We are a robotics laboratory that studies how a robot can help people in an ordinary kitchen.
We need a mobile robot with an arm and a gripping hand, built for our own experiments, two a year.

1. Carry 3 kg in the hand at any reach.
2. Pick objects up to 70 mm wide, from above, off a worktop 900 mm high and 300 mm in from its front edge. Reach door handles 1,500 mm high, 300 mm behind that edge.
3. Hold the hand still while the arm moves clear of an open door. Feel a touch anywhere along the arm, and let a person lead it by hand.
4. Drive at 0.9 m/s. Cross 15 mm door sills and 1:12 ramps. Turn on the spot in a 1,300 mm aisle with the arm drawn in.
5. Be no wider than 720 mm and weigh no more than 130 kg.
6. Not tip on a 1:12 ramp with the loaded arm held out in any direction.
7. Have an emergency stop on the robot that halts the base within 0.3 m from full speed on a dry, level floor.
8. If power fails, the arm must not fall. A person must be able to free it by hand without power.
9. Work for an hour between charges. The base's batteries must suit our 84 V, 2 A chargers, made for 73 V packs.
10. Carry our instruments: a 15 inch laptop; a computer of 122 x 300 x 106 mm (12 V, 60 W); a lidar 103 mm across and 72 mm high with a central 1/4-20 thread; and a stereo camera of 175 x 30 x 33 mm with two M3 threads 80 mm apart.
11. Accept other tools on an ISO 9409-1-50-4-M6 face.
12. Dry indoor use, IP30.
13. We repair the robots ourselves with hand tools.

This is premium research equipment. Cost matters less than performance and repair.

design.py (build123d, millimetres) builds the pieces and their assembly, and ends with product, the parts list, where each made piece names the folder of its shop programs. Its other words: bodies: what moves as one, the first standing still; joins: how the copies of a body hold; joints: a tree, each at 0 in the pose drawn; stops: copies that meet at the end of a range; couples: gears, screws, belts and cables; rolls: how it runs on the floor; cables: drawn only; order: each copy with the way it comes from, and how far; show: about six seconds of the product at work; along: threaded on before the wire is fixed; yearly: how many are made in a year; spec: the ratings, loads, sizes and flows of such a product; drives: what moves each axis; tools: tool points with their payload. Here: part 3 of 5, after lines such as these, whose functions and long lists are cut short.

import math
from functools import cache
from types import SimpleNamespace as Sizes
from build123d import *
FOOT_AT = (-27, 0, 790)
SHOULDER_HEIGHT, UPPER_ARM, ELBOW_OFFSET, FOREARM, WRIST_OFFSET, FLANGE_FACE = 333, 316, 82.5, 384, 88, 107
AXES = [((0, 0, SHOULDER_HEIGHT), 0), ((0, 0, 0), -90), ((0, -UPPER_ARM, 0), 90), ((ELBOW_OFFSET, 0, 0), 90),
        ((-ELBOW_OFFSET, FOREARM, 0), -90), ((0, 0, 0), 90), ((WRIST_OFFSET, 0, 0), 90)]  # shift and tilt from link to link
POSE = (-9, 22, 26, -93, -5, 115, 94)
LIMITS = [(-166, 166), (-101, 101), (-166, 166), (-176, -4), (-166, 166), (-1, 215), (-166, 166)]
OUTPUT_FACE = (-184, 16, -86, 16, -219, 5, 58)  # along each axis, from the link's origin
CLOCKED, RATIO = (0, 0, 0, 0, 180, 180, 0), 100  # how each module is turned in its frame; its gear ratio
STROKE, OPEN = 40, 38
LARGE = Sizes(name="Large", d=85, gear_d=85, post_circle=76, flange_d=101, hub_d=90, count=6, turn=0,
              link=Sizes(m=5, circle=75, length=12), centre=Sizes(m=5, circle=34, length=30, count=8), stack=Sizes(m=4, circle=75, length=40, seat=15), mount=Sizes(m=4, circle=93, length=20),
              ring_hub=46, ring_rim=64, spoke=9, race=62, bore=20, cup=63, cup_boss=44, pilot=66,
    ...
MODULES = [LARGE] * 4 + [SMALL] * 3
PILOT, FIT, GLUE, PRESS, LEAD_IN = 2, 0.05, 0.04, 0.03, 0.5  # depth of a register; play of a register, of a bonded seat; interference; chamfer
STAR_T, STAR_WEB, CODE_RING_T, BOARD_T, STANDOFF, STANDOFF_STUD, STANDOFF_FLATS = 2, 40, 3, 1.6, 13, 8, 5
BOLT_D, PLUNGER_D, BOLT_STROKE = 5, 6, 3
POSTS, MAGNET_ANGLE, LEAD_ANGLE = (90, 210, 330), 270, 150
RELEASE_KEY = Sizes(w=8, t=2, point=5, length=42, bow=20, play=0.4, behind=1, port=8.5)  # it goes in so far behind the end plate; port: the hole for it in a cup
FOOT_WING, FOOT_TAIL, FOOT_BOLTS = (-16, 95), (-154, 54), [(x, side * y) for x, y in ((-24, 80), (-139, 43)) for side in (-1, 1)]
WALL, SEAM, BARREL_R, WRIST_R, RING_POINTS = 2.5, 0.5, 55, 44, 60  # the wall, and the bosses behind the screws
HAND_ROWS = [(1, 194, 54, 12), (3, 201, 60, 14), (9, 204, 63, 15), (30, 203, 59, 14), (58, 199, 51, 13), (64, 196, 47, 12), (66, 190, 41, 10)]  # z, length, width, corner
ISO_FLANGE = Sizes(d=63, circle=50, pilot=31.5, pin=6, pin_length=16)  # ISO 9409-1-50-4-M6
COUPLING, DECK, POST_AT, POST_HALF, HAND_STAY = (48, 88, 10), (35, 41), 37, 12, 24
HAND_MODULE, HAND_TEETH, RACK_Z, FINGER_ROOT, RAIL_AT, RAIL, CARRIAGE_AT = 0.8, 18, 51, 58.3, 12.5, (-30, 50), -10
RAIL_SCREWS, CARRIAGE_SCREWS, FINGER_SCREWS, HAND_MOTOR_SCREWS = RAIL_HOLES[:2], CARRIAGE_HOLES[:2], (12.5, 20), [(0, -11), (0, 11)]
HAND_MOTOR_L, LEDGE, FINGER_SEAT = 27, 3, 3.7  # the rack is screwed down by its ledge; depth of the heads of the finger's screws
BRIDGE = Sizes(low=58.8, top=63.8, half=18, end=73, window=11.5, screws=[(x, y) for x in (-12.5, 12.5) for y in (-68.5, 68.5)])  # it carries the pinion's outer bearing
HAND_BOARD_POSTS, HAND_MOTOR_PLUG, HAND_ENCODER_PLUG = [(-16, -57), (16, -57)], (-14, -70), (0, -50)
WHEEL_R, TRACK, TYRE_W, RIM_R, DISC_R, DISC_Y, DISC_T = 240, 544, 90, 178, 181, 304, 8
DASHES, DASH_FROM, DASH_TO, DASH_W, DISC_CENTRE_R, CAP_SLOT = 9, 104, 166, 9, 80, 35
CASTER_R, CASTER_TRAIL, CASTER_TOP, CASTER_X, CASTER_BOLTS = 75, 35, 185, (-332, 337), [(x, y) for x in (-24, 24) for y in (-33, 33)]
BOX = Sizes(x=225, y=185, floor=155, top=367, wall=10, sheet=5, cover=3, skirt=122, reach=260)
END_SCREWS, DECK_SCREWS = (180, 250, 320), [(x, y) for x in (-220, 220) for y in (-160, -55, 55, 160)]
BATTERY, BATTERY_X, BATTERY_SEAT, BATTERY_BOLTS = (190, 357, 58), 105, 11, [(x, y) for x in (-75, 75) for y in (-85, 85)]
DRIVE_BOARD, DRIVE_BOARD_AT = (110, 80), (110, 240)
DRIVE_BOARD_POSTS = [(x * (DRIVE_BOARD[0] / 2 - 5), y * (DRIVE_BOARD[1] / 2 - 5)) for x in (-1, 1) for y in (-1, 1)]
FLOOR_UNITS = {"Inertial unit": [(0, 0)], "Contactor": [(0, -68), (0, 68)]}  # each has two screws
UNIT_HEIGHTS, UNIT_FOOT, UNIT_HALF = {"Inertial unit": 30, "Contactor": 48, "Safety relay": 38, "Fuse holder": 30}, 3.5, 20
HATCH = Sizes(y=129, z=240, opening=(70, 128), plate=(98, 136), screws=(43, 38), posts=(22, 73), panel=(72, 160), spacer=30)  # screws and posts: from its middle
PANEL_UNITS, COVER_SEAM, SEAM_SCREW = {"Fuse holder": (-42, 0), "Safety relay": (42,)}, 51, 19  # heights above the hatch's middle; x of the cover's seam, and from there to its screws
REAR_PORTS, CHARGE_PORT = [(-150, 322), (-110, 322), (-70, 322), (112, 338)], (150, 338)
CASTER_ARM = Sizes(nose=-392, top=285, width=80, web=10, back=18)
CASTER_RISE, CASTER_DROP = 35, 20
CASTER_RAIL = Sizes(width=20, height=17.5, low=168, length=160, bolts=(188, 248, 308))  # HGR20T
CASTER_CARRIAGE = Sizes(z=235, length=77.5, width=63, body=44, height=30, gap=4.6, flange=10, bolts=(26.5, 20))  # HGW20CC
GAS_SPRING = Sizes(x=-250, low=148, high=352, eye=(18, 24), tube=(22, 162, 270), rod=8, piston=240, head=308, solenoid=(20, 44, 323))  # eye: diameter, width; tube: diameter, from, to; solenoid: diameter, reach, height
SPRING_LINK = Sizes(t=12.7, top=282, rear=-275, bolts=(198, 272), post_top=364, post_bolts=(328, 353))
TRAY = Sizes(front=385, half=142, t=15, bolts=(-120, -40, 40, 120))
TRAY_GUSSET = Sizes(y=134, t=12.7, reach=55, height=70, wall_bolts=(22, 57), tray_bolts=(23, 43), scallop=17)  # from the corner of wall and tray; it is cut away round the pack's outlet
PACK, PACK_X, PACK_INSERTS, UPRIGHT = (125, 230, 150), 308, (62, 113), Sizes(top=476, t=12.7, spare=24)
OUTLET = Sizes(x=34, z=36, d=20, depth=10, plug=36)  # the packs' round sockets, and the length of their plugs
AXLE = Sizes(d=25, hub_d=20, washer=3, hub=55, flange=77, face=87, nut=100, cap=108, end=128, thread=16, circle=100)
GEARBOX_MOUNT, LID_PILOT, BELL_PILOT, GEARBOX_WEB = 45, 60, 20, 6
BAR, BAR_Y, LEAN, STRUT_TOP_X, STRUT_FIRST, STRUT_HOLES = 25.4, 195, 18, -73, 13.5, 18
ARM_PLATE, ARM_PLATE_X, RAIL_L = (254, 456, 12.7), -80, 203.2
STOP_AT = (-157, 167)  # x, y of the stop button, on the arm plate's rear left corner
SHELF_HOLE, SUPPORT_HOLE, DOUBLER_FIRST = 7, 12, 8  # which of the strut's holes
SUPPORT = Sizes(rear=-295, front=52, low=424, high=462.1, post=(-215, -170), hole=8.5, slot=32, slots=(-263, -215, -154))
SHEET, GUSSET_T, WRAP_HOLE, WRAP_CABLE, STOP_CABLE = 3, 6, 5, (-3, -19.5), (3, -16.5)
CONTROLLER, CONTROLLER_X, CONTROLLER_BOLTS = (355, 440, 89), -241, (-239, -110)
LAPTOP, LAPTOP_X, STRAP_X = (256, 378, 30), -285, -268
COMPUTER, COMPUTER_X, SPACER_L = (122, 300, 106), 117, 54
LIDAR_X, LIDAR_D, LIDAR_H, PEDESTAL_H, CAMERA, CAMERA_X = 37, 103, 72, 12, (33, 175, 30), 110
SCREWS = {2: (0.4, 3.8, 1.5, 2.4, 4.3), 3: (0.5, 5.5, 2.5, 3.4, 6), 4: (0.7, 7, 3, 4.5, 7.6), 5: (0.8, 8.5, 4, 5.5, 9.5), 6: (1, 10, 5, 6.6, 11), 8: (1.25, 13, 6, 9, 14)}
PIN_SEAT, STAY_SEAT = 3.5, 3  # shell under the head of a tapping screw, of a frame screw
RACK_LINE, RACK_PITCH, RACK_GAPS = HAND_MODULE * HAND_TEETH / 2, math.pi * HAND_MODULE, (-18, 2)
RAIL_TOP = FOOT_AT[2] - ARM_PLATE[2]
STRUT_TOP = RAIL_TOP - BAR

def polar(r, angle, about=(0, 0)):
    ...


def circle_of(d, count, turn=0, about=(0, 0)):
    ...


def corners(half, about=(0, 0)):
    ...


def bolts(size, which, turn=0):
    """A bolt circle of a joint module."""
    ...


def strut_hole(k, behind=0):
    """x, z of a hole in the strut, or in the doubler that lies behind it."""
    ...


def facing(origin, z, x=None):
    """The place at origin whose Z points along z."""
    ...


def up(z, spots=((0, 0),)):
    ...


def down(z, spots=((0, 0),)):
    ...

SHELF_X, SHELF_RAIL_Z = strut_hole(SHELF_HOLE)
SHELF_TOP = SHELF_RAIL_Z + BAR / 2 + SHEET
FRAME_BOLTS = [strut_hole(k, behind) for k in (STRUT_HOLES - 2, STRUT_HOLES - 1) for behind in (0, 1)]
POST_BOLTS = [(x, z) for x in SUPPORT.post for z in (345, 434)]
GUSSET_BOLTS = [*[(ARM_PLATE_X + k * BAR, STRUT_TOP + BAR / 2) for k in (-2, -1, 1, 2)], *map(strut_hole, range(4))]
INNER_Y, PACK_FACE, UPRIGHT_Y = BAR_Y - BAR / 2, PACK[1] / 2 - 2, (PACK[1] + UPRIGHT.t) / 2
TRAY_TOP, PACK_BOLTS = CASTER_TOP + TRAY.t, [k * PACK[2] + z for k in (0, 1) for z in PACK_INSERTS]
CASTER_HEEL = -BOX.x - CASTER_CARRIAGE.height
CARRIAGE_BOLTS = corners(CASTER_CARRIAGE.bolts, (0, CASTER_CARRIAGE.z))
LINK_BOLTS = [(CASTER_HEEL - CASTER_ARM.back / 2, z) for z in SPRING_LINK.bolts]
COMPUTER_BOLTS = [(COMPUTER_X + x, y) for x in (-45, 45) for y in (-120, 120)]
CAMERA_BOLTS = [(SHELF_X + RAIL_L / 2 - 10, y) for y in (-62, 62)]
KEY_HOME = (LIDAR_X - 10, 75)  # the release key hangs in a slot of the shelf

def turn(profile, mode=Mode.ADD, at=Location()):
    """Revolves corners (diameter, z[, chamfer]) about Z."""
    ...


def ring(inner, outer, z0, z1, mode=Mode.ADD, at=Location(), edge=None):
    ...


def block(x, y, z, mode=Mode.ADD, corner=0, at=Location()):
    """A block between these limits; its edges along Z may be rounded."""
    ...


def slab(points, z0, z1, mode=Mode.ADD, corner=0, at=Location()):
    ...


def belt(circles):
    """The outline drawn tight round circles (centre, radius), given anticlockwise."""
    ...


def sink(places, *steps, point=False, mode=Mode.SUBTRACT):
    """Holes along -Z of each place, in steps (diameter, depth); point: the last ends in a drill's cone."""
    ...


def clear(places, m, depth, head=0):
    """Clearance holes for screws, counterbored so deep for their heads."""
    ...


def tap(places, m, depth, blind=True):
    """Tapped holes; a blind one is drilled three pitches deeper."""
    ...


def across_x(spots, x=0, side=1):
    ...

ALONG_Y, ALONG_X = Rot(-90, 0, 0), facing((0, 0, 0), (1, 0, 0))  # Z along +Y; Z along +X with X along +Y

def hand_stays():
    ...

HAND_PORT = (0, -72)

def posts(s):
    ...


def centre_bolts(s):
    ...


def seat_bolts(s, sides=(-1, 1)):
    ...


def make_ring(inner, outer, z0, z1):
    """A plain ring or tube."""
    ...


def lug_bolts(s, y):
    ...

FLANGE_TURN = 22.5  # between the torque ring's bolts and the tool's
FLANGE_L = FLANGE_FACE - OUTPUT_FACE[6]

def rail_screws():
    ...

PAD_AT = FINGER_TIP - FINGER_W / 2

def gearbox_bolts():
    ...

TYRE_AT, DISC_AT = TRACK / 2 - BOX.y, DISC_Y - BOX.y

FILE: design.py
def make_tyre():
    """100/65-14."""
    half, bead = TYRE_W / 2, DISC_AT - TYRE_AT - 4
    with BuildPart() as tyre:
        with BuildSketch(Plane.XZ) as section:
            with BuildLine():
                wall = [(DISC_R + 4.2, bead + 7), (DISC_R + 22, half), (WHEEL_R - 14, half - 6), (WHEEL_R - 4, half - 22)]
                Spline(*wall, (WHEEL_R, 0), *[(r, -z) for r, z in wall[::-1]])
                Polyline(wall[0], (DISC_R + 4.2, bead), (RIM_R, bead), (RIM_R, -bead), (DISC_R + 4.2, -bead), (DISC_R + 4.2, -bead - 7))
            make_face()
            with Locations((RIM_R + 24, 0)):
                Ellipse(28, half - 13, mode=Mode.SUBTRACT)
        revolve(axis=Axis.Z)
        for z in (-12, 12):
            ring(2 * WHEEL_R - 9, 2 * WHEEL_R + 4, z - 2, z + 2, Mode.SUBTRACT)
        with BuildPart(mode=Mode.PRIVATE) as groove:
            slab([(WHEEL_R - 6, 17), (WHEEL_R + 2, 17), (WHEEL_R + 2, half), (WHEEL_R - 22, half), (WHEEL_R - 12, half - 14)], -2, 2, at=Rot(90, 0, 0))
        with Locations(*[Rot(0, 0, 10 * k + 5 * side) * Rot(180 * side, 0, 0) for k in range(36) for side in (0, 1)]):
            add(groove.part, mode=Mode.SUBTRACT)
    return tyre.part


def dashes():
    return [Rot(0, 0, 270 + 360 * k / DASHES) * Pos((DASH_FROM + DASH_TO) / 2, 0, DISC_T - 2) for k in range(DASHES)]


def make_wheel_disc():
    with BuildPart() as disc:
        ring(AXLE.thread + 8, 2 * DISC_R, 0, DISC_T)
        ring(0, 2 * DISC_CENTRE_R, DISC_T - 4, DISC_T, Mode.SUBTRACT)
        ring(2 * DISC_R - 12, 2 * DISC_R, DISC_T - 3, DISC_T, Mode.SUBTRACT)
        with BuildSketch(Plane.XY.offset(DISC_T - 2)):
            with Locations(*[Pos(0, 0, 2 - DISC_T) * at for at in dashes()]):
                SlotOverall(DASH_TO - DASH_FROM + 0.2, DASH_W + 0.2)
        extrude(amount=2, mode=Mode.SUBTRACT)
    return disc.part


def make_dash():
    with BuildPart() as dash:
        with BuildSketch():
            SlotOverall(DASH_TO - DASH_FROM, DASH_W)
        extrude(amount=2)
    return dash.part


def make_hub_cap():
    """It screws on the axle's end, jams against the axle nut and holds the disc; a coin turns it by the slot."""
    seat, top = DISC_AT + DISC_T - 4, DISC_AT + DISC_T + 12
    with BuildPart() as cap:
        turn([(AXLE.thread, AXLE.cap), (AXLE.thread + 7.6, AXLE.cap, LEAD_IN), (AXLE.thread + 7.6, seat), (48, seat, 0.3), (48, seat + 3, 1), (36, seat + 5), (34, top, 2), (0, top), (0, AXLE.end + 6),
              (AXLE.thread - 1.5, AXLE.end + 6), (AXLE.thread - 1.5, AXLE.end + 1), (AXLE.thread, AXLE.end + 1)])
        block((-20, 20), (-2, 2), (top - 2.5, top), Mode.SUBTRACT, at=Rot(0, 0, CAP_SLOT))
    return cap.part


# ================================================================ chassis
def make_side_plate():
    """It lies as the gearbox does."""
    low, top = BOX.skirt - WHEEL_R, BOX.top - WHEEL_R
    both = lambda spots: [(side * x, z - WHEEL_R) for x, z in spots for side in (-1, 1)]
    with BuildPart() as plate:
        slab([(-BOX.reach, low), (BOX.reach, low), (BOX.reach, 55), (BOX.x + 10, top), (-BOX.x - 10, top), (-BOX.reach, 55)], 0, BOX.wall, corner=6)
        sink(up(BOX.wall), (LID_PILOT, BOX.wall))
        clear(up(BOX.wall, gearbox_bolts() + both([(BOX.x - BOX.wall / 2, z) for z in END_SCREWS])), 6, BOX.wall)
        tap(up(BOX.wall, both(FRAME_BOLTS + [at for at in POST_BOLTS if at[1] < BOX.top])), 6, BOX.wall, blind=False)
        tap([facing((x, y, BOX.wall / 2), (0, 1, 0)) for x, y in both([(COVER_SEAM + way * SEAM_SCREW, BOX.top) for way in (-1, 1)])], 4, 9)
    return plate.part


def tray_wall_bolts():
    return [(y, CASTER_TOP + TRAY.t / 2) for y in TRAY.bolts] + [(side * TRAY_GUSSET.y, TRAY_TOP + z) for side in (-1, 1) for z in TRAY_GUSSET.wall_bolts]


def gusset_tray_bolts():
    return [(BOX.x + x, side * TRAY_GUSSET.y) for side in (-1, 1) for x in TRAY_GUSSET.tray_bolts]


def upright_bolts():
    return [(PACK_X + x, side * UPRIGHT_Y) for side in (-1, 1) for x in (-6.5, 6.5)]


def unit_bolts(spots):
    return [(x, y + side * 26) for x, y in spots for side in (-1, 1)]


def caster_wall_bolts():
    """For the guide's rail, and for the gas spring's post."""
    return [(0, z) for z in CASTER_RAIL.bolts], [(-(CASTER_ARM.width + SPRING_LINK.t) / 2, z) for z in SPRING_LINK.post_bolts]

def make_end_wall(rear):
    """X across the robot as seen from outside, Y up, Z outward."""
    with BuildPart() as wall:
        block((-BOX.y, BOX.y), (BOX.floor, BOX.top), (0, BOX.wall))
        tap([facing((side * BOX.y, z, BOX.wall / 2), (side, 0, 0)) for side in (-1, 1) for z in END_SCREWS], 6, 13)
        tap([facing((y, z, BOX.wall / 2), (0, way, 0)) for z, way in ((BOX.floor, -1), (BOX.top, 1)) for x, y in DECK_SCREWS if x > 0], 5, 11)
        tap(up(BOX.wall, [(DRIVE_BOARD_AT[0] + x, DRIVE_BOARD_AT[1] + y) for x, y in DRIVE_BOARD_POSTS]), 3, BOX.wall, blind=False)
        clear(up(BOX.wall, sum(caster_wall_bolts(), []) if rear else tray_wall_bolts()), 6, BOX.wall)
        if rear:
            sink(up(BOX.wall, [(-y, z) for y, z in REAR_PORTS]), (16.5, BOX.wall))
            sink(up(BOX.wall, [(-CHARGE_PORT[0], CHARGE_PORT[1])]), (20.5, BOX.wall))
            middle, (width, height) = (-HATCH.y, HATCH.z), HATCH.opening
            block((-width / 2, width / 2), (-height / 2, height / 2), (0, BOX.wall), Mode.SUBTRACT, 6, Pos(*middle))
            tap(up(BOX.wall, corners(HATCH.screws, middle)), 4, BOX.wall, blind=False)
            clear(up(BOX.wall, corners(HATCH.posts, middle)), 4, BOX.wall)
    return wall.part


def battery_bolts():
    return [(side * BATTERY_X + x, y) for side in (-1, 1) for x, y in BATTERY_BOLTS]


def make_hatch():
    return make_plate([(-size / 2, size / 2) for size in HATCH.plate], BOX.cover, {4: corners(HATCH.screws)})


def panel_bolts():
    return [(across, z) for z, across in unit_bolts([(z, 0) for heights in PANEL_UNITS.values() for z in heights])]


def make_fuse_panel():
    with BuildPart() as panel:
        case((*HATCH.panel, BOX.sheet), 3)
        tap(up(BOX.sheet, corners(HATCH.posts) + panel_bolts()), 4, BOX.sheet, blind=False)
    return panel.part


def make_floor():
    with BuildPart() as floor:
        block((-BOX.x - 2, BOX.x + 2), (-BOX.y + 0.3, BOX.y - 0.3), (0, BOX.sheet), corner=2)
        clear(up(BOX.sheet, DECK_SCREWS), 5, BOX.sheet)
        tap(up(BOX.sheet, battery_bolts()), 5, BOX.sheet, blind=False)
        sink(up(BOX.sheet, [(side * BATTERY_X, 0) for side in (-1, 1)]), (36, BOX.sheet))
        tap(up(BOX.sheet, unit_bolts(sum(FLOOR_UNITS.values(), []))), 4, BOX.sheet, blind=False)
    return floor.part


def seam_screws(end):
    return [(COVER_SEAM + end * SEAM_SCREW, side * (BOX.y + BOX.wall / 2)) for side in (-1, 1)]


def make_cover(end):
    """The front part (1) carries the computer; the rear part (-1) is the service lid."""
    outline = (COVER_SEAM + end * SEAM / 2, end * (BOX.x + 2)), (-BAR_Y + 0.5, BAR_Y - 0.5)
    return make_plate(outline, BOX.cover, {5: [(x, y) for x, y in DECK_SCREWS if x * end > 0], 4: seam_screws(end) + COMPUTER_BOLTS * (end > 0)}, 2)


def make_battery():
    """z = 0 is its top face, from which its socket stands up through the floor. It is screwed on from below."""
    length, width, height = BATTERY
    with BuildPart() as battery:
        block((-length / 2, length / 2), (-width / 2, width / 2), (-height, 0), corner=18)
        chamfer(battery.edges().group_by(Axis.Z)[0], 12)
        ring(0, 32, 0, 12)
        clear(down(-height, BATTERY_BOLTS), 5, height, head=height - BATTERY_SEAT)
    return battery.part


def make_floor_unit(height):
    with BuildPart() as unit:
        block((-UNIT_HALF, UNIT_HALF), (-32, 32), (0, UNIT_FOOT), corner=4)
        block((-UNIT_HALF, UNIT_HALF), (-UNIT_HALF, UNIT_HALF), (UNIT_FOOT, height), corner=4)
        clear(up(UNIT_FOOT, unit_bolts([(0, 0)])), 4, UNIT_FOOT)
    return unit.part


def make_drive_board():
    with BuildPart() as board:
        block((-DRIVE_BOARD[0] / 2, DRIVE_BOARD[0] / 2), (-DRIVE_BOARD[1] / 2, DRIVE_BOARD[1] / 2), (0, BOARD_T), corner=3)
        sink(up(BOARD_T, DRIVE_BOARD_POSTS), (3.2, BOARD_T))
    return board.part


def stop_bolts():
    return [(STOP_AT[0] + x, STOP_AT[1]) for x in (-42, 42)]


def make_caster_arm():
    """It lies on its side: X and Y are the robot's x and z. Its back is screwed to the guide's carriage."""
    arm, half = CASTER_ARM, CASTER_ARM.width / 2
    with BuildPart() as bracket:
        with BuildSketch(Plane.XY.offset(-half)) as plan:
            Polygon((CASTER_HEEL, CASTER_TOP), (CASTER_HEEL, arm.top), (arm.nose, arm.top), (arm.nose, CASTER_TOP), align=None)
            fillet(plan.vertices().group_by(Axis.X)[0], 26)
        extrude(amount=arm.width, dir=(0, 0, 1))
        for side in (-1, 1):
            block((arm.nose + 7, CASTER_HEEL - arm.back), (CASTER_TOP + 11, arm.top - 7), (side * arm.web / 2, side * half), Mode.SUBTRACT, 19)
        tap([facing((CASTER_X[0] + x, CASTER_TOP, y), (0, -1, 0)) for x, y in CASTER_BOLTS], 6, 11, blind=False)
        tap([facing((CASTER_HEEL, z, y), (1, 0, 0)) for y, z in CARRIAGE_BOLTS], 5, 11.5)
        tap(down(-half, LINK_BOLTS), 6, 14)
    return bracket.part


# The caster's guide: Z out from the rear wall, Y up.
def rail_section(span, play, mode):
    """The rail with its two raceways, so much larger all round."""
    half, height = CASTER_RAIL.width / 2 + play, CASTER_RAIL.height
    side = [(half, 0), (half, height - 10), (half - 3, height - 7), (half - 3, height - 6), (half, height - 3), (half, height + play)]
    slab([*side, *[(-x, z) for x, z in side[::-1]]], -span[1], -span[0], mode, at=Rot(90, 0, 0))


def make_caster_rail():
    with BuildPart() as rail:
        rail_section((CASTER_RAIL.low, CASTER_RAIL.low + CASTER_RAIL.length), 0, Mode.ADD)
        sink(down(0, caster_wall_bolts()[0]), (6, 10))
    return rail.part


def make_caster_carriage():
    c = CASTER_CARRIAGE
    span = (c.z - c.length / 2, c.z + c.length / 2)
    with BuildPart() as carriage:
        block((-c.body / 2, c.body / 2), span, (c.gap, c.height))
        block((-c.width / 2, c.width / 2), (c.z - c.bolts[1] - 5.5, c.z + c.bolts[1] + 5.5), (c.height - c.flange, c.height))
        rail_section(span, FIT, Mode.SUBTRACT)
        clear(up(c.height, CARRIAGE_BOLTS), 5, c.flange)
    return carriage.part


# The gas spring's two brackets: X and Y are the robot's x and z. The link's top meets the post at the end of the caster's rise.
def make_spring_link():
    link, (x, z) = SPRING_LINK, (GAS_SPRING.x, GAS_SPRING.low)
    with BuildPart() as plate:
        slab([(x + 12, z - 12), (x + 12, link.top), (link.rear, link.top), (link.rear, CASTER_TOP), (x - 12, z - 12)], 0, link.t, corner=4)
        clear(up(link.t, LINK_BOLTS), 6, link.t)
        tap(up(link.t, [(x, z)]), 8, link.t, blind=False)
    return plate.part


def make_spring_post():
    link = SPRING_LINK
    with BuildPart() as post:
        block((GAS_SPRING.x - 14, -BOX.x), (link.top + CASTER_RISE, link.post_top), (0, link.t), corner=2)
        tap([facing((-BOX.x, z, link.t / 2), (1, 0, 0)) for z in link.post_bolts], 6, 12)
        tap(up(link.t, [(GAS_SPRING.x, GAS_SPRING.high)]), 8, link.t, blind=False)
    return post.part


# The gas spring stands on Z at the robot's heights, its eyes along Y; valve, oil and gas are not drawn
def spring_eye(z):
    (d, width), at = GAS_SPRING.eye, Pos(0, 0, z) * ALONG_Y
    ring(0, d, -width / 2, width / 2, at=at, edge=1)
    ring(0, 8.2, -width / 2, width / 2, Mode.SUBTRACT, at)


def make_gas_spring_tube():
    g, (d, low, top) = GAS_SPRING, GAS_SPRING.tube
    extended = g.piston + CASTER_DROP
    with BuildPart() as tube:
        turn([(0, g.low), (12, g.low), (12, low), (d, low, 2), (d, top, 2), (g.rod + 0.1, top), (g.rod + 0.1, extended), (d - 3, extended), (d - 3, low + 5), (0, low + 5)])
        spring_eye(g.low)
    return tube.part


def make_gas_spring_rod():
    g, (d, reach, z) = GAS_SPRING, GAS_SPRING.solenoid
    with BuildPart() as rod:
        turn([(0, g.piston - 8), (g.tube[0] - 3.1, g.piston - 8), (g.tube[0] - 3.1, g.piston), (g.rod, g.piston), (g.rod, g.head), (14, g.head, 1), (14, g.high), (0, g.high)])
        ring(0, d, -reach, 0, at=Pos(0, 0, z) * ALONG_X, edge=1)
        spring_eye(g.high)
    return rod.part


def make_pack_tray():
    with BuildPart() as tray:
        with BuildSketch() as plan:
            Polygon((BOX.x, -TRAY.half), (TRAY.front, -TRAY.half), (TRAY.front, TRAY.half), (BOX.x, TRAY.half), align=None)
            fillet(plan.vertices().group_by(Axis.X)[-1], 24)
        extrude(amount=TRAY.t)
        tap([facing((BOX.x, y, TRAY.t / 2), (-1, 0, 0)) for y in TRAY.bolts], 6, 14)
        tap(up(TRAY.t, [(CASTER_X[1] + x, y) for x, y in CASTER_BOLTS]), 6, TRAY.t, blind=False)
        clear(up(TRAY.t, upright_bolts()), 5, TRAY.t)
        clear(up(TRAY.t, gusset_tray_bolts()), 6, TRAY.t)
    return tray.part


def make_tray_gusset():
    """X and Y are the robot's x and z."""
    g = TRAY_GUSSET
    with BuildPart() as gusset:
        slab([(0, 0), (g.reach, 0), (g.reach, OUTLET.z - g.scallop + 3), (18, g.height), (0, g.height)], 0, g.t)
        sink(up(g.t, [(PACK_X - OUTLET.x - BOX.x, OUTLET.z)]), (2 * g.scallop, g.t))
        tap([facing((0, z, g.t / 2), (-1, 0, 0)) for z in g.wall_bolts] + [facing((x, 0, g.t / 2), (0, -1, 0)) for x in g.tray_bolts], 6, 12)
    return gusset.part


# A caster: its swivel on Z, the floor at z = 0, the wheel trailing toward -X.
def make_caster_plate():
    with BuildPart() as plate:
        block((-34, 34), (-41, 41), (CASTER_TOP - 4, CASTER_TOP), corner=8)
        turn([(0, CASTER_TOP - 4), (56, CASTER_TOP - 4), (56, CASTER_TOP - 12), (20, CASTER_TOP - 12), (20, CASTER_TOP - 22), (0, CASTER_TOP - 22)])
        clear(up(CASTER_TOP, CASTER_BOLTS), 6, 4)
    return plate.part


def make_caster_fork():
    crown = CASTER_TOP - 12.1
    with BuildPart() as fork:
        ring(20.1, 56, crown - 14, crown, edge=1)
        for side in (-1, 1):
            with BuildSketch(Plane.XZ.offset(side * 18.5)):
                add(belt([((-CASTER_TRAIL, CASTER_R), 13), ((12, crown - 46), 6), ((12, crown - 12), 4), ((-40, crown - 16), 8)]))
            extrude(amount=side * 3)
            with BuildSketch(Plane.XZ.offset(side * 21.5)):  # head and nut of the axle bolt
                with Locations((-CASTER_TRAIL, CASTER_R)):
                    RegularPolygon(8, 6, major_radius=False)
            extrude(amount=side * 6)
        ring(0, 10, -27.5, 27.5, at=Pos(-CASTER_TRAIL, 0, CASTER_R) * ALONG_Y)
    return fork.part


def make_caster_wheel():
    with BuildPart() as wheel:
        side = [(10.1, 18), (34, 18), (38, 6), (88, 6), (96, 15), (2 * CASTER_R - 36, 15)]
        turn([*side, *[(d, -z) for d, z in side[::-1]]])
        with PolarLocations(32, 6):
            Box(32, 3, 22)
    return wheel.part


def make_caster_tyre():
    with BuildPart() as tyre:
        ring(2 * CASTER_R - 36, 2 * CASTER_R, -16, 16)
        fillet(tyre.edges().filter_by(GeomType.CIRCLE).group_by(SortBy.RADIUS)[-1], 10)
        with Locations(*[Rot(0, 0, 15 * k) * Pos(CASTER_R, 0, z) for k in range(24) for z in (-12, 12)]):
            Box(12, 3, 12, mode=Mode.SUBTRACT)
    return tyre.part


# ================================================================ frame: each bar lies along X, its row of holes along Y
def side_holes(xs, z=0):
    return [facing((x, BAR / 2, z), (0, 1, 0)) for x in xs]


def make_strut(doubler):
    """x = 0 is the middle of the strut's mitred top."""
    first, end, mitre = DOUBLER_FIRST * doubler, STRUT_FIRST + (STRUT_HOLES - 0.5) * BAR, BAR / 2 * math.tan(math.radians(LEAN)) * (not doubler)
    at = lambda k: STRUT_FIRST + k * BAR
    start, (across, along) = doubler * at(SHELF_HOLE - 0.75), polar(BAR, LEAN)
    with BuildPart() as bar:
        slab([(start + mitre, BAR / 2), (start - mitre, -BAR / 2), (end, -BAR / 2), (end, BAR / 2)], -BAR / 2, BAR / 2, at=Rot(90, 0, 0))
        tap(side_holes([at(k) for k in range(first, STRUT_HOLES - 2)]), 6, BAR, blind=False)
        clear(side_holes([at(k) for k in (STRUT_HOLES - 2, STRUT_HOLES - 1)]), 6, BAR)
        if doubler:
            tap(side_holes([at(SHELF_HOLE) - along], BAR - across), 6, BAR, blind=False)
        else:
            clear(up(BAR / 2, [(at(k + 0.5), 0) for k in range(1, SHELF_HOLE)]), 6, BAR)
    return bar.part


RAIL_BOLTS = (-3.5 * BAR, 3.5 * BAR)


def make_rail(shelf):
    with BuildPart() as bar:
        block((-RAIL_L / 2, RAIL_L / 2), (-BAR / 2, BAR / 2), (-BAR / 2, BAR / 2))
        tap(side_holes([k * BAR for k in range(-3, 4) if k not in (-1, 0) or not shelf]), 6, BAR, blind=False)
        if shelf:
            clear(side_holes([-BAR, 0]), 6, BAR)
        tap(up(BAR / 2, [(x, 0) for x in RAIL_BOLTS]), 6, BAR, blind=False)
    return bar.part


def make_support_rail():
    """x and z are the robot's."""
    s = SUPPORT
    rows = (POST_BOLTS[1][1], s.high - 10)
    with BuildPart() as bar:
        block((s.rear, s.front), (-BAR / 2, BAR / 2), (s.low, s.high))
        clear([side_holes([x], z)[0] for x, z in (strut_hole(SUPPORT_HOLE), strut_hole(SUPPORT_HOLE, 1))], 6, BAR)
        tap(side_holes(s.post, rows[0]), 6, BAR, blind=False)
        for z, xs in zip(rows, ((-282, -252, -192, -144, -85, -55), (-184, -85, -55))):
            sink(side_holes(xs, z), (s.hole, BAR))
        with BuildSketch(Plane.XZ):
            with Locations(*[(x, rows[1]) for x in s.slots]):
                SlotOverall(s.slot, s.hole)
        extrude(amount=BAR, both=True, mode=Mode.SUBTRACT)
        clear(up(s.high, [(x, 0) for x in CONTROLLER_BOLTS]), 5, 40)
    return bar.part


def make_gusset():
    """X and Y are the robot's x and z."""
    edge = lambda side: [polar(side * BAR / 2, LEAN, strut_hole(3.5)), polar(side * BAR / 2, LEAN, strut_hole(2.5)), (ARM_PLATE_X + side * 1.6 * BAR, STRUT_TOP),
                         (ARM_PLATE_X + side * 2.5 * BAR, STRUT_TOP), (ARM_PLATE_X + side * 2.5 * BAR, RAIL_TOP - 1)]
    with BuildPart() as gusset:
        with BuildSketch():
            Polygon(*edge(1), *edge(-1)[::-1], align=None)
        extrude(amount=GUSSET_T)
        clear(up(GUSSET_T, GUSSET_BOLTS), 6, GUSSET_T)
    return gusset.part


def make_plate(outline, thickness, holes, corner=3):
    """A flat plate; holes: {screw size: places}."""
    with BuildPart() as plate:
        block(*outline, (0, thickness), corner=corner)
        for m, spots in holes.items():
            clear(up(thickness, spots), m, thickness)
    return plate.part


def make_post_plate():
    return make_plate(((SUPPORT.post[0] - 13, SUPPORT.post[1] + 13), (POST_BOLTS[0][1] - 12, POST_BOLTS[1][1] + 11)), GUSSET_T, {6: POST_BOLTS})


def make_spacer():
    return make_ring(6, 12, 0, SPACER_L)


def make_cable_wrap(at=WRAP_CABLE, r=6):
    """It ties a cable to the strut; Z runs along the strut, the cable lies toward -Y."""
    around = lambda more: belt([*[((x * (BAR / 2 - 0.1), y * (BAR / 2 - 0.1)), 0.16 + more) for x, y in ((1, -1), (1, 1), (-1, 1), (-1, -1))], (at, r + more)])
    with BuildPart() as wrap:
        extrude(around(1) - around(0), 24, both=True)
    return wrap.part


def shelf_bolts(along=RAIL_BOLTS, y=INNER_Y):
    return [(SHELF_X + x, side * y) for x in along for side in (-1, 1)]


def make_shelf():
    spare, (x, y), half = shelf_bolts([1.5 * BAR]) + shelf_bolts([-2.5 * BAR], 85), KEY_HOME, RELEASE_KEY.w / 2 + 0.3
    with BuildPart() as shelf:
        add(make_plate(((SHELF_X - RAIL_L / 2, SHELF_X + RAIL_L / 2 + 2), (-BAR_Y + 0.3, BAR_Y - 0.3)), SHEET, {6: [*shelf_bolts(), *spare, (LIDAR_X, 0)], 4: CAMERA_BOLTS}))
        block((x - SHEET / 2, x + SHEET / 2), (y - half, y + half), (0, SHEET), Mode.SUBTRACT)
    return shelf.part


def plate_bolts(along=RAIL_BOLTS):
    return [(ARM_PLATE_X + x, side * (BAR_Y + BAR / 2)) for x in along for side in (-1, 1)]


def make_arm_plate():
    length, width, thickness = ARM_PLATE
    with BuildPart() as plate:
        block((ARM_PLATE_X - length / 2, ARM_PLATE_X + length / 2), (-width / 2, width / 2), (0, thickness), corner=1)
        clear(up(thickness, plate_bolts() + plate_bolts((-2.5 * BAR, 1.5 * BAR))), 6, thickness)
        tap(up(thickness, [(FOOT_AT[0] + x, y) for x, y in FOOT_BOLTS]), 8, thickness, blind=False)
        tap(up(thickness, stop_bolts()), 4, thickness, blind=False)
    return plate.part


def make_upright():
    with BuildPart() as bar:
        block((0, UPRIGHT.top - CASTER_TOP - TRAY.t), (-UPRIGHT.t / 2, UPRIGHT.t / 2), (-BAR / 2, BAR / 2))
        clear([facing((x, UPRIGHT.t / 2, 0), (0, 1, 0)) for x in (UPRIGHT.spare, *PACK_BOLTS)], 5, UPRIGHT.t)
        tap([facing((0, 0, z), (-1, 0, 0)) for z in (-6.5, 6.5)], 5, 12)
    return bar.part


CAMERA_ANGLE, CAMERA_Z = (40, 4, 140), SHELF_TOP - SHEET - 24  # leg, wall, length


def make_camera_bracket():
    """Its corner lies on Y, one leg under the shelf and the other hanging."""
    leg, wall, length = CAMERA_ANGLE
    with BuildPart() as angle:
        slab([(0, 0), (-leg, 0), (-leg, -wall), (-wall, -wall), (-wall, -leg), (0, -leg)], -length / 2, length / 2, at=Rot(90, 0, 0))
        tap(up(0, [(x - CAMERA_X, y) for x, y in CAMERA_BOLTS]), 4, wall, blind=False)
        clear(across_x([(y, CAMERA_Z - SHELF_TOP + SHEET) for y in (-40, 40)]), 3, wall)
    return angle.part


def make_pedestal():
    with BuildPart() as pedestal:
        turn([(6.6, 0), (LIDAR_D + 11, 0, LEAD_IN), (LIDAR_D + 11, PEDESTAL_H - 7), (LIDAR_D + 1, PEDESTAL_H), (6.6, PEDESTAL_H)])
    return pedestal.part


# ================================================================ bought equipment; each stands on z = 0; outsides only
def case(sizes, corner=2):
    block((-sizes[0] / 2, sizes[0] / 2), (-sizes[1] / 2, sizes[1] / 2), (0, sizes[2]), corner=corner)


def controller_bolts():
    return [(x - CONTROLLER_X, side * INNER_Y) for x in CONTROLLER_BOLTS for side in (-1, 1)]


CONTROLLER_PORT = facing((-CONTROLLER[0] / 2, -120, 32), (-1, 0, 0))


def make_controller():
    """19 inch rack case, two units high."""
    depth, width, height = CONTROLLER
    with BuildPart() as box:
        case(CONTROLLER, 1)
        block((-depth / 2, -depth / 2 + 3), (-241.3, 241.3), (0, height))
        sink(across_x([(side * 232.5, z) for side in (-1, 1) for z in (6.4, 82.6)], depth / 2, -1), (7, 3))
        with Locations(*[(-depth / 2, 40 + 8 * k, height / 2) for k in range(20)]):
            Box(4, 4, height - 30, mode=Mode.SUBTRACT)
        sink([CONTROLLER_PORT], (17, 10))
        sink(down(0, controller_bolts()), (5, 9))
    return box.part


def make_laptop():
    depth, width, height = LAPTOP
    with BuildPart() as laptop:
        case(LAPTOP, 8)
        chamfer(laptop.edges().group_by(Axis.Z)[0], 6)
        fillet(laptop.edges().group_by(Axis.Z)[-1], 2)
        block((-depth, depth), (-width, width), (height - 9, height - 8), Mode.SUBTRACT)  # the lid's seam
        block((-depth / 2 + 2, depth / 2 - 2), (-width / 2 + 2, width / 2 - 2), (height - 9, height - 8), corner=6)
    return laptop.part


def make_strap():
    half, height = LAPTOP[1] / 2, LAPTOP[2]
    side = [(CONTROLLER[1] / 2 - 2, 0), (half + 8, 0), (half, height), (half + 1.2, height + 1.5), (half + 9.2, 1.5), (CONTROLLER[1] / 2 - 2, 1.5)]
    with BuildPart() as strap:
        slab([*side[:3], *[(-y, z) for y, z in side[2::-1] + side[:2:-1]], *side[3:]], -24, 24, at=ALONG_X)
    return strap.part


def make_computer():
    with BuildPart() as box:
        case(COMPUTER, 5)
        for side in (-1, 1):
            block((-55, 55), (side * (COMPUTER[1] / 2 - 1.5), side * COMPUTER[1]), (6, COMPUTER[2] - 6), Mode.SUBTRACT)  # the side lies sunk in its frame
            for z in (16, 40, 64, 88):
                block((-50, 50), (side * (COMPUTER[1] / 2 - 3), side * COMPUTER[1]), (z, z + 6), Mode.SUBTRACT)
        sink(down(0, [(x - COMPUTER_X, y) for x, y in COMPUTER_BOLTS]), (4, 10))
    return box.part


def pack_section(less, y0, y1, mode=Mode.ADD):
    (width, _, height), cut = PACK, 20
    x, low, high = width / 2 - less, less, height - less
    slab([(-x + cut, low), (x - cut, low), (x, low + cut), (x, high - cut), (x - cut, high), (-x + cut, high), (-x, high - cut), (-x, low + cut)], y0, y1, mode, 10, Rot(90, 0, 0))


def make_pack():
    half = PACK[1] / 2 - 14
    with BuildPart() as pack:
        pack_section(0, -half, half)
        block((-28, 28), (-70, 70), (PACK[2] - 9, PACK[2]), Mode.SUBTRACT, 6)  # the handle folds into this
        with Locations(*[(side * (PACK[0] / 2 - 8), 16 * k, PACK[2] - 8) for side in (-1, 1) for k in range(-5, 6)]):
            Box(24, 5, 7, mode=Mode.SUBTRACT)
    return pack.part


def pack_inserts():
    return [facing((0, -PACK[1] / 2, z), (0, -1, 0)) for z in PACK_INSERTS]


def pack_outlets():
    return [facing((side * OUTLET.x, -PACK[1] / 2, OUTLET.z), (0, -1, 0)) for side in (-1, 1)]


def make_pack_plug():
    d, low, top = OUTLET.d, -OUTLET.depth, OUTLET.plug - OUTLET.depth
    with BuildPart() as plug:
        turn([(0, low), (d + PRESS, low, 1), (d + PRESS, -3), (d + 4, -3), (d + 4, top - 12, 2), (12, top - 10), (9, top), (0, top)])
    return plug.part


def make_pack_panel():
    """An end of a pack, with its display, sockets and outlets."""
    face = PACK[1] / 2
    with BuildPart() as panel:
        pack_section(0.5, face - 14, face)
        pack_section(7, PACK_FACE, face, Mode.SUBTRACT)
        for x, z, width, height in ((-30, 122, 22, 9), (30, 122, 22, 9), (-30, 96, 26, 16), (36, 98, 16, 7), (36, 84, 16, 7), (36, 62, 16, 7)):
            block((x - width / 2, x + width / 2), (-face, -face + 6), (z - height / 2, z + height / 2), Mode.SUBTRACT)
        sink(pack_outlets(), (28, 4), (OUTLET.d, OUTLET.depth))
        for at in pack_inserts():
            ring(0, 14, PACK_FACE - face, 0, at=at)
        sink(pack_inserts(), (5, 10))
    return panel.part


def make_pack_handle(raised):
    with BuildPart() as handle:
        top = 20 if raised else 8
        slab([(-62, 0), (-50, 0), (-48, top - 7), (48, top - 7), (50, 0), (62, 0), (58, top), (-58, top)], -9, 9, at=Pos(0, 0, PACK[2] - 9) * ALONG_X)
    return handle.part


LIDAR_WINDOW = (19, 57)


def make_lidar():
    with BuildPart() as lidar:
        low, high = LIDAR_WINDOW
        turn([(0, 0), (LIDAR_D, 0, 1), (LIDAR_D, low), (LIDAR_D - 8, low), (LIDAR_D - 8, high), (LIDAR_D, high), (LIDAR_D, LIDAR_H, 3), (0, LIDAR_H)])
        sink(down(0), (6.35, 8))  # 1/4-20 UNC
    return lidar.part


def make_lidar_window():
    return make_ring(LIDAR_D - 8, LIDAR_D - 1, *LIDAR_WINDOW)


def make_camera():
    """Its back lies on x = 0."""
    depth, length, height = CAMERA
    with BuildPart() as camera:
        with BuildSketch(Plane.YZ):
            SlotOverall(length, height)
        extrude(amount=depth)
        fillet(camera.edges().group_by(Axis.X)[-1], 2)
        sink(across_x([(-60, 0), (60, 0)], depth), (18, 1.5), (9, 3))
        sink(across_x([(-40, 0), (40, 0)], 0, -1), (3, 7))
    return camera.part


def make_stop_box():
    with BuildPart() as box:
        block((-48, 48), (-12, 12), (0, 3), corner=4)
        block((-35, 35), (-33, 33), (0, 38), corner=6)
        clear(up(3, [(x - STOP_AT[0], y - STOP_AT[1]) for x, y in stop_bolts()]), 4, 3)
    return box.part


def make_stop_button():
    with BuildPart() as button:
        turn([(0, 38), (24, 38), (24, 50), (36, 52), (36, 59, 2), (0, 61)])
    return button.part


# ================================================================ standard parts
def make_screw(m, length):
    """ISO 4762; the head bears on z = 0."""
    pitch, head, key = SCREWS[round(m)][:3]
    with BuildPart() as screw:
        turn([(0, -length), (m, -length, pitch / 2), (m, 0), (head, 0), (head, m, m / 10), (0, m)])
        with BuildSketch(Plane.XY.offset(m)):
            RegularPolygon(key / 2, 6, major_radius=False)
        extrude(amount=-0.55 * m, mode=Mode.SUBTRACT)
    return screw.part


def make_tapping_screw():
    with BuildPart() as screw:
        turn([(0, -13), (0.6, -13), (2.9, -10.7), (2.9, 0), (5.5, 0), (5.5, 1.4), (3.6, 2.4), (0, 2.4)])
        for angle in (0, 90):
            block((-1.4, 1.4), (-0.35, 0.35), (1, 2.4), Mode.SUBTRACT, at=Rot(0, 0, angle))
    return screw.part


def make_tool_dowel():
    """A screw in its thread pulls it out, for tools without a hole for it."""
    d, length = ISO_FLANGE.pin, ISO_FLANGE.pin_length
    with BuildPart() as dowel:
        ring(0, d, 0, length, edge=d / 10)
        tap(up(length), 4, 6)
    return dowel.part


def make_dowel(d, length):
    with BuildPart() as dowel:
        ring(0, d, 0, length, edge=d / 10)
    return dowel.part


# ================================================================ where each copy sits, what it moves with, and when it goes in
PLACES, BODIES, JOINS, JOINTS, STOPS, COUPLES, DRIVES, CABLES = {}, {"base": []}, [], [], [], [], [], []
X, Y, Z = Vector(1, 0, 0), Vector(0, 1, 0), Vector(0, 0, 1)


def point(at, *local):
    return [round(v, 3) for v in (at * Pos(*local)).position]


def heading(at, way):
    return [round(v, 6) for v in ((at * Pos(way)).position - at.position).normalized()]


class Bench:
    """The steps of one group, in order. Places and ways are given in the bench's own axes."""

    def __init__(self, body="base", at=Location()):
        self.body, self.at, self.steps = body, at, []

    def copy(self, piece, place=Location(), body=None):
        PLACES.setdefault(piece, []).append(self.at * place)
        BODIES.setdefault(body or self.body, []).append(name := f"{piece}-{len(PLACES[piece])}")
        return name

    def step(self, names, way, travel, **more):
        self.steps.append({"put": names, **({"from": heading(self.at, way), "travel": travel} if way else {}), **more})
        return names[0] if len(names) == 1 else names

    def put(self, piece, place=Location(), way=None, travel=150, body=None, join=None):
        names = [self.copy(piece, at, body) for at in (place if isinstance(place, list) else [place])]
        JOINS.extend([name, *join] for name in names if join)
        return self.step(names, way, travel)

    def screw(self, m, length, places, piece=None, body=None, sunk=6):
        """Screws that go in along -Z of their places; those that point alike go in together."""
        for way in dict.fromkeys(tuple(heading(at, Z)) for at in places):
            self.put(piece or f"Screw M{m}x{length}", [at for at in places if tuple(heading(at, Z)) == way], Vector(way), length + sunk, body)

    def pin(self, places):
        self.screw(2.9, 13, [at * Pos(0, 0, PIN_SEAT) for at in places], "Shell screw", sunk=50)

    def stay(self, places, length=10):
        self.screw(3, length, [at * Pos(0, 0, STAY_SEAT) for at in places])

    def aside(self, body=None, place=Location()):
        return Bench(body or self.body, self.at * place)

    def bring(self, name, group, way, travel=200, **more):
        self.steps.append({"group": name, "steps": group.steps})
        self.step(["@" + name], way, travel, **more)

    def bearing(self, name, place, turning, fixed, way, travel=120):
        return self.step([self.copy(f"{name} inner ring", place, turning), self.copy(f"{name} outer ring", place, fixed)], way, travel)


def hinge(name, on, moves, at, axis=Z, **more):
    JOINTS.append({"name": name, "type": "hinge", "on": on, "moves": moves, "at": point(at), "axis": heading(at, axis), **more})


def course(runs):
    """Body, place and direction at each point of runs (body, frame, points); a point may be followed by its direction, else the course sweeps through it."""
    spots = [(body, Vector(point(at, *p[:3])), heading(at, Vector(p[3])) if len(p) > 3 else None) for body, at, points in runs for p in points]
    sweep = lambda k: sum(((b[1] - a[1]).normalized() for a, b in zip(spots[max(k - 1, 0):k + 1], spots[max(k, 1):k + 2])), Vector())
    return [(body, p, Vector(way or heading(Location(), sweep(k)))) for k, (body, p, way) in enumerate(spots)]


def cable(d, finish, *runs):
    CABLES.append({"d": d, "finish": finish, "through": [[body, list(p), list(way)] for body, p, way in course(runs)]})


LINKS, FIXED, OUTPUT = [Pos(*FOOT_AT)], [], []
for (shift, tilt), angle, face, clock in zip(AXES, POSE, OUTPUT_FACE, CLOCKED):
    axis = LINKS[-1] * Pos(*shift) * Rot(tilt, 0, 0)
    LINKS.append(axis * Rot(0, 0, angle))
    FIXED.append(axis * Pos(0, 0, face) * Rot(0, 0, clock))
    OUTPUT.append(LINKS[-1] * Pos(0, 0, face))
LINK_NAMES = ["base", *[f"link {n}" for n in range(1, 8)]]
FLANGE = OUTPUT[6] * Rot(0, 0, -45)
HAND = FLANGE * Pos(0, 0, FLANGE_L)
OUTPUT[6] = FLANGE * Rot(0, 0, FLANGE_TURN)
ELBOWS = [LINKS[3], LINKS[4] * Rot(90, 0, 0) * Pos(-ELBOW_OFFSET, 0, 0)]

def joint_module(arm, k):
    """Builds the module of axis k on the bench, and screws it into its frame."""
    s, held, turned, rotor, name = MODULES[k], LINK_NAMES[k], LINK_NAMES[k + 1], f"rotor {k + 1}", f"J{k + 1}"
    bench, out, a = Bench(held, FIXED[k]), FIXED[k].inverse() * OUTPUT[k], s.name + " "
    ball, width, star = f"Bearing 680{4 if s is LARGE else 2}", s.ball[3], s.plate_end + 1 + STAR_T
    housing = bench.put(a + "motor housing")
    stator = bench.put(a + "stator", way=-Z, join=(housing, "glue"))
    spindle = bench.aside(rotor)
    shaft = spindle.put(a + "rotor shaft")
    magnets = spindle.put(a + "magnet ring", way=-Z, join=(shaft, "glue"))
    races = [spindle.bearing(ball, Pos(0, 0, z), rotor, held, way) for z, way in ((-s.stator, Z), (-s.plate - width, -Z))]
    bench.bring(name + " rotor", spindle, -Z)
    bench.put(a + "shaft seal", way=Z, join=(housing, "press"))
    bench.put(a + "wave spring", way=-Z)
    plate = bench.put(a + "end plate", way=-Z)
    JOINS.extend([inner, shaft, "press"] for inner, _ in races)
    bench.put(a + "lead sleeve", Pos(*polar(s.lead_at, LEAD_ANGLE)), -Z, 20, join=(plate, "glue"))
    bench.screw(3, STANDOFF_STUD, down(-s.plate_rim, posts(s)), "Standoff")
    brake_at, brake = Pos(*polar(s.magnet_at, MAGNET_ANGLE)), name + " brake"
    solenoid = bench.step([bench.copy(a + "brake magnet", brake_at), bench.copy(a + "brake bolt", brake_at, brake)], -Z, 40)
    JOINS.append([solenoid[0], plate, "glue"])
    bench.put(a + "brake star", Pos(0, 0, -star), -Z, body=rotor)
    bench.put(a + "disc spring", way=-Z, body=rotor)
    bench.put(a + "rotor code ring", way=-Z, body=rotor)
    cam = bench.put(a + "wave generator", way=Z, body=rotor, join=(shaft, "press"))
    bench.put(a + "ring gear", way=Z)
    core = bench.aside(turned, out)
    clamp = core.put(a + "clamp ring")
    core.put(a + "nose seal", way=-Z, travel=20, join=(clamp, "press"))
    tube = core.put(a + "cable tube", way=-Z, join=(clamp, "glue"))
    bench.bring(name + " tube", core, Z)
    cup = bench.put(a + "flexspline", out, Z, body=turned)
    bench.put(a + "mount flange", way=Z)
    bench.step([bench.copy(a + "roller bearing inner ring", out, turned), bench.copy(a + "roller bearing outer ring")], Z, 60)
    bench.screw(s.stack.m, s.stack.length, up(-s.stack.seat, bolts(s, s.stack)))
    sensor = bench.put(a + "torque ring", out, Z, body=turned)
    bench.screw(s.centre.m, s.centre.length, [out * at for at in up(-s.centre.m - 1.4, centre_bolts(s))], body=turned)
    bench.put(a + "gauge foil", out, Z, body=turned, join=(sensor, "glue"))
    bench.put(a + "cable liner", out, Z, body=turned, join=(tube, "glue"))
    board = bench.put(a + "drive board", down(-s.board)[0], -Z)
    bench.put(a + "tube bush", way=-Z, travel=20, join=(board, "glue"))  # it centres the board on the tube before the screws are tightened
    bench.screw(3, 6, down(-s.board - BOARD_T, posts(s)))
    bench.put(a + "output code ring", out, -Z, body=turned, join=(tube, "clamp"))
    arm.bring(name + " module", bench, Vector(heading(FIXED[k], Z)))
    arm.screw(s.mount.m, s.mount.length, [FIXED[k] * at for at in up(PILOT - s.bearing, bolts(s, s.mount))], body=held)

    hinge(name, held, turned, FIXED[k], range=[limit - POSE[k] for limit in LIMITS[k]])
    hinge(name + " rotor", held, rotor, FIXED[k])
    JOINTS.append({"name": brake, "type": "slide", "on": held, "moves": brake, "at": point(FIXED[k] * brake_at, 0, 0, -s.plate_end), "axis": heading(FIXED[k], -Z), "range": [0, BOLT_STROKE], "holds_by": solenoid})
    STOPS.extend({"joint": brake, "at": at, "between": solenoid} for at in (0, BOLT_STROKE))
    COUPLES.append({"follows": name + " rotor", "drive": name, "ratio": -RATIO, "between": [cam, cup], "unit": True})
    # The motor gives 1.2 or 0.28 N m; the gear multiplies it by 100 and passes on 75 or 68 per cent.
    DRIVES.append({"joint": name, "by": [stator, magnets], "brake": True, **({"rated": 87, "peak": 90, "speed": 150} if s is LARGE else {"rated": 12, "peak": 19, "speed": 180})})

    # Motor and brake leads run straight back to the board; the gauges' flat lead runs through the tube.
    (x, y), beside, rear = polar(s.lead_at, LEAD_ANGLE), s.tube_d / 2 - 2, s.board + BOARD_T
    coil = polar(s.magnet_d / 2 - 0.6, MAGNET_ANGLE + 35, polar(s.magnet_at, MAGNET_ANGLE))
    cable(s.lead_d - 1, "orange rubber", (held, FIXED[k], [(x, y, -s.stator_end), (x, y, -s.board)]))
    cable(1, "red rubber", (held, FIXED[k], [(*coil, -s.plate_end), (*coil, -s.board)]))
    pad = (out.inverse() * Pos(0, s.gauge_plug, 0)).position
    winding = [(*polar(beside, math.degrees(math.atan2(pad.Y, pad.X)) * n / 4), -12 - (s.tube_end - 12) * n / 4, -Z) for n in range(5)]
    cable(0.5, "brown plastic", (turned, OUTPUT[k], [(s.ring_hub / 2 + 1, 0, -0.5, -X), (beside + 1.2, 0, -0.5, -X), (beside, 0, -1.7, -Z), *winding]),
          (held, FIXED[k], [(0, beside + 3, -s.tube_end - 3, Y), (0, beside + 8, -s.tube_end + 1.5), (0, s.gauge_plug, -rear, Y + Z)]))


def joint_cup(arm, k, frame, length):
    s, way = MODULES[k], Vector(heading(FIXED[k], Z))
    d, dowel = s.seat.dowel
    arm.put(f"Dowel {d}x{dowel}", [FIXED[k] * at for at in up(-s.bottom - dowel / 2, s.seat.dowels)], way, 30, LINK_NAMES[k], (frame + "-1", "press"))
    arm.put(s.name + " joint cup", FIXED[k], way, body=LINK_NAMES[k])
    arm.screw(s.seat.m, length, [FIXED[k] * at for at in up(-s.floor - s.seat.m - 0.4, seat_bolts(s))], body=LINK_NAMES[k])


def on_output(bench, k, piece, place=Location()):
    """A hub or frame on the torque ring of axis k."""
    s = MODULES[k]
    hub = bench.put(piece, OUTPUT[k] * place, Vector(heading(OUTPUT[k], Z)), 60, LINK_NAMES[k + 1])
    bench.put(s.name + " cable bush", OUTPUT[k], Vector(heading(OUTPUT[k], Z)), 60, LINK_NAMES[k + 1], (hub, "press"))
    bench.screw(s.link.m, s.link.length, [OUTPUT[k] * at for at in up(s.hub_t - s.link.m - 0.5, bolts(s, s.link))], body=LINK_NAMES[k + 1])


def on_lug(arm, k, piece, place, hub, seat, length):
    """The hub on the torque ring of axis k, and the frame that is screwed to its lug."""
    s, lug = MODULES[k], OUTPUT[k] * hub
    on_output(arm, k, s.name + " link hub", hub)
    arm.put(piece, place, Vector(heading(lug, Y)), 60, LINK_NAMES[k + 1])
    arm.screw(s.lug.m, length, [lug * at for at in lug_bolts(s, s.lug.face + seat)], body=LINK_NAMES[k + 1])


def dress(arm, body, at, halves, pins, stays):
    """Closes two shell halves (piece, the way it comes from) round a link."""
    bench = arm.aside(body, at)
    bench.steps = arm.steps
    names = [bench.put(piece, way=way, travel=120) for piece, way in halves]
    bench.stay(stays)
    bench.pin(pins)
    return bench, names


def snap_cap(bench, name, bumper, lid, place, shells):
    cap = bench.aside(place=place)
    rim = cap.put(bumper)
    cap.put(lid, way=Z, travel=30, join=(rim, "glue"))
    bench.bring(name, cap, Vector(heading(place, Z)), 60)
    JOINS.extend([rim, shell, "snap"] for shell in shells)


def socket(bench, piece, nut, place, wall):
    way = Vector(heading(place, Z))
    bench.put(piece, place, way, 40)
    bench.put(nut, place * Pos(0, 0, -wall) * Rot(180, 0, 0), -way, 22)


def build_hand(arm):
    hand = arm.aside("link 7", HAND)
    hand.steps = arm.steps
    hand.put("Hand coupling", way=Z, travel=60)
    hand.screw(6, 12, up(COUPLING[2] - 6.3, circle_of(ISO_FLANGE.circle, 2, 90)))
    works = hand.aside()
    frame = works.put("Hand frame")
    spin = Rot(0, 0, math.degrees(OPEN / RACK_LINE))
    motor = works.step([works.copy("Hand motor"), works.copy("Hand motor shaft", spin, "hand pinion")], -Z, 70)
    works.screw(3, 6, up(DECK[1] - 3.2, HAND_MOTOR_SCREWS))
    pinion = works.put("Hand pinion", spin, Z, 30, "hand pinion", (motor[1], "glue"))
    works.screw(3, STANDOFF_STUD, down(DECK[0], HAND_BOARD_POSTS), "Standoff")
    works.put("Hand board", Pos(0, 0, DECK[0] - STANDOFF) * Rot(0, 180, 0), -Z, 40)
    works.screw(3, 6, down(DECK[0] - STANDOFF - BOARD_T, HAND_BOARD_POSTS))
    hand.bring("hand works", works, Z, 80)
    hand.screw(4, 35, up(DECK[1] - 4.4, [(0, -POST_AT), (0, POST_AT)]))
    sides = {"near finger": Location(), "far finger": Rot(0, 0, 180)}
    for finger, side in sides.items():
        hand.step([hand.copy("Guide rail", side), hand.copy("Guide carriage", side * Pos(0, OPEN, 0), finger)], Z, 40)
    hand.screw(3, 8, up(DECK[1] + 3, rail_screws()))
    racks = []
    for finger, side in sides.items():
        jaw = hand.aside(finger, side * Pos(0, OPEN, 0))
        racks.append(jaw.put("Finger rack"))
        jaw.put("Finger", ALONG_X, Z, 30)
        jaw.screw(3, 8, down(RACK_Z + FINGER_SEAT, [(0, y) for y in FINGER_SCREWS]))
        jaw.put("Finger pad", Pos(0, 0, PAD_AT) * ALONG_Y, -Y, 20)
        jaw.screw(2, 10, [Pos(0, 11, PAD_AT) * ALONG_Y])
        hand.bring(finger, jaw, Z, 60)
        hand.screw(3, 6, [side * Pos(0, OPEN, 0) * at for at in up(RACK_Z + LEDGE, CARRIAGE_SCREWS)], body=finger)
        JOINTS.append({"name": finger, "type": "slide", "on": "link 7", "moves": finger, "at": point(HAND * side, RAIL_AT, OPEN + CARRIAGE_AT, RACK_Z - 4), "axis": heading(HAND * side, Y), "range": [-OPEN, STROKE - OPEN]})
        STOPS.extend([{"joint": finger, "at": STROKE - OPEN, "between": [racks[-1], frame]}, {"joint": finger, "at": -OPEN, "between": ["Finger pad-1", "Finger pad-2"]}])
    JOINS.append([hand.bearing("Pinion bearing", Pos(0, 0, BRIDGE.low), "hand pinion", "link 7", Z, 60)[0], pinion, "glue"])
    hand.put("Hand bridge", way=Z, travel=70)
    hand.screw(3, 8, up(BRIDGE.top - 3.2, BRIDGE.screws))
    hand.put("Slot cover", Pos(0, 0, BRIDGE.top), Y, 160)
    hand.put("Hand front shell", way=X, travel=120)
    hand.put("Grommet", Pos(*HAND_PORT, HAND_ROWS[0][0]), -X, 40)
    hand.put("Hand back shell", way=-X, travel=120)
    hand.stay(hand_stays(), 8)
    hinge("hand pinion", "link 7", "hand pinion", HAND * Pos(0, 0, DECK[0]))
    per_degree = math.radians(RACK_LINE)
    COUPLES.extend([{"follows": "hand pinion", "drive": "near finger", "ratio": 1 / per_degree, "between": [pinion, racks[0]]}, {"follows": "far finger", "drive": "hand pinion", "ratio": per_degree, "between": [racks[1], pinion]}])
    DRIVES.append({"joint": "near finger", "by": motor, "rated": 70, "peak": 140, "speed": 50})
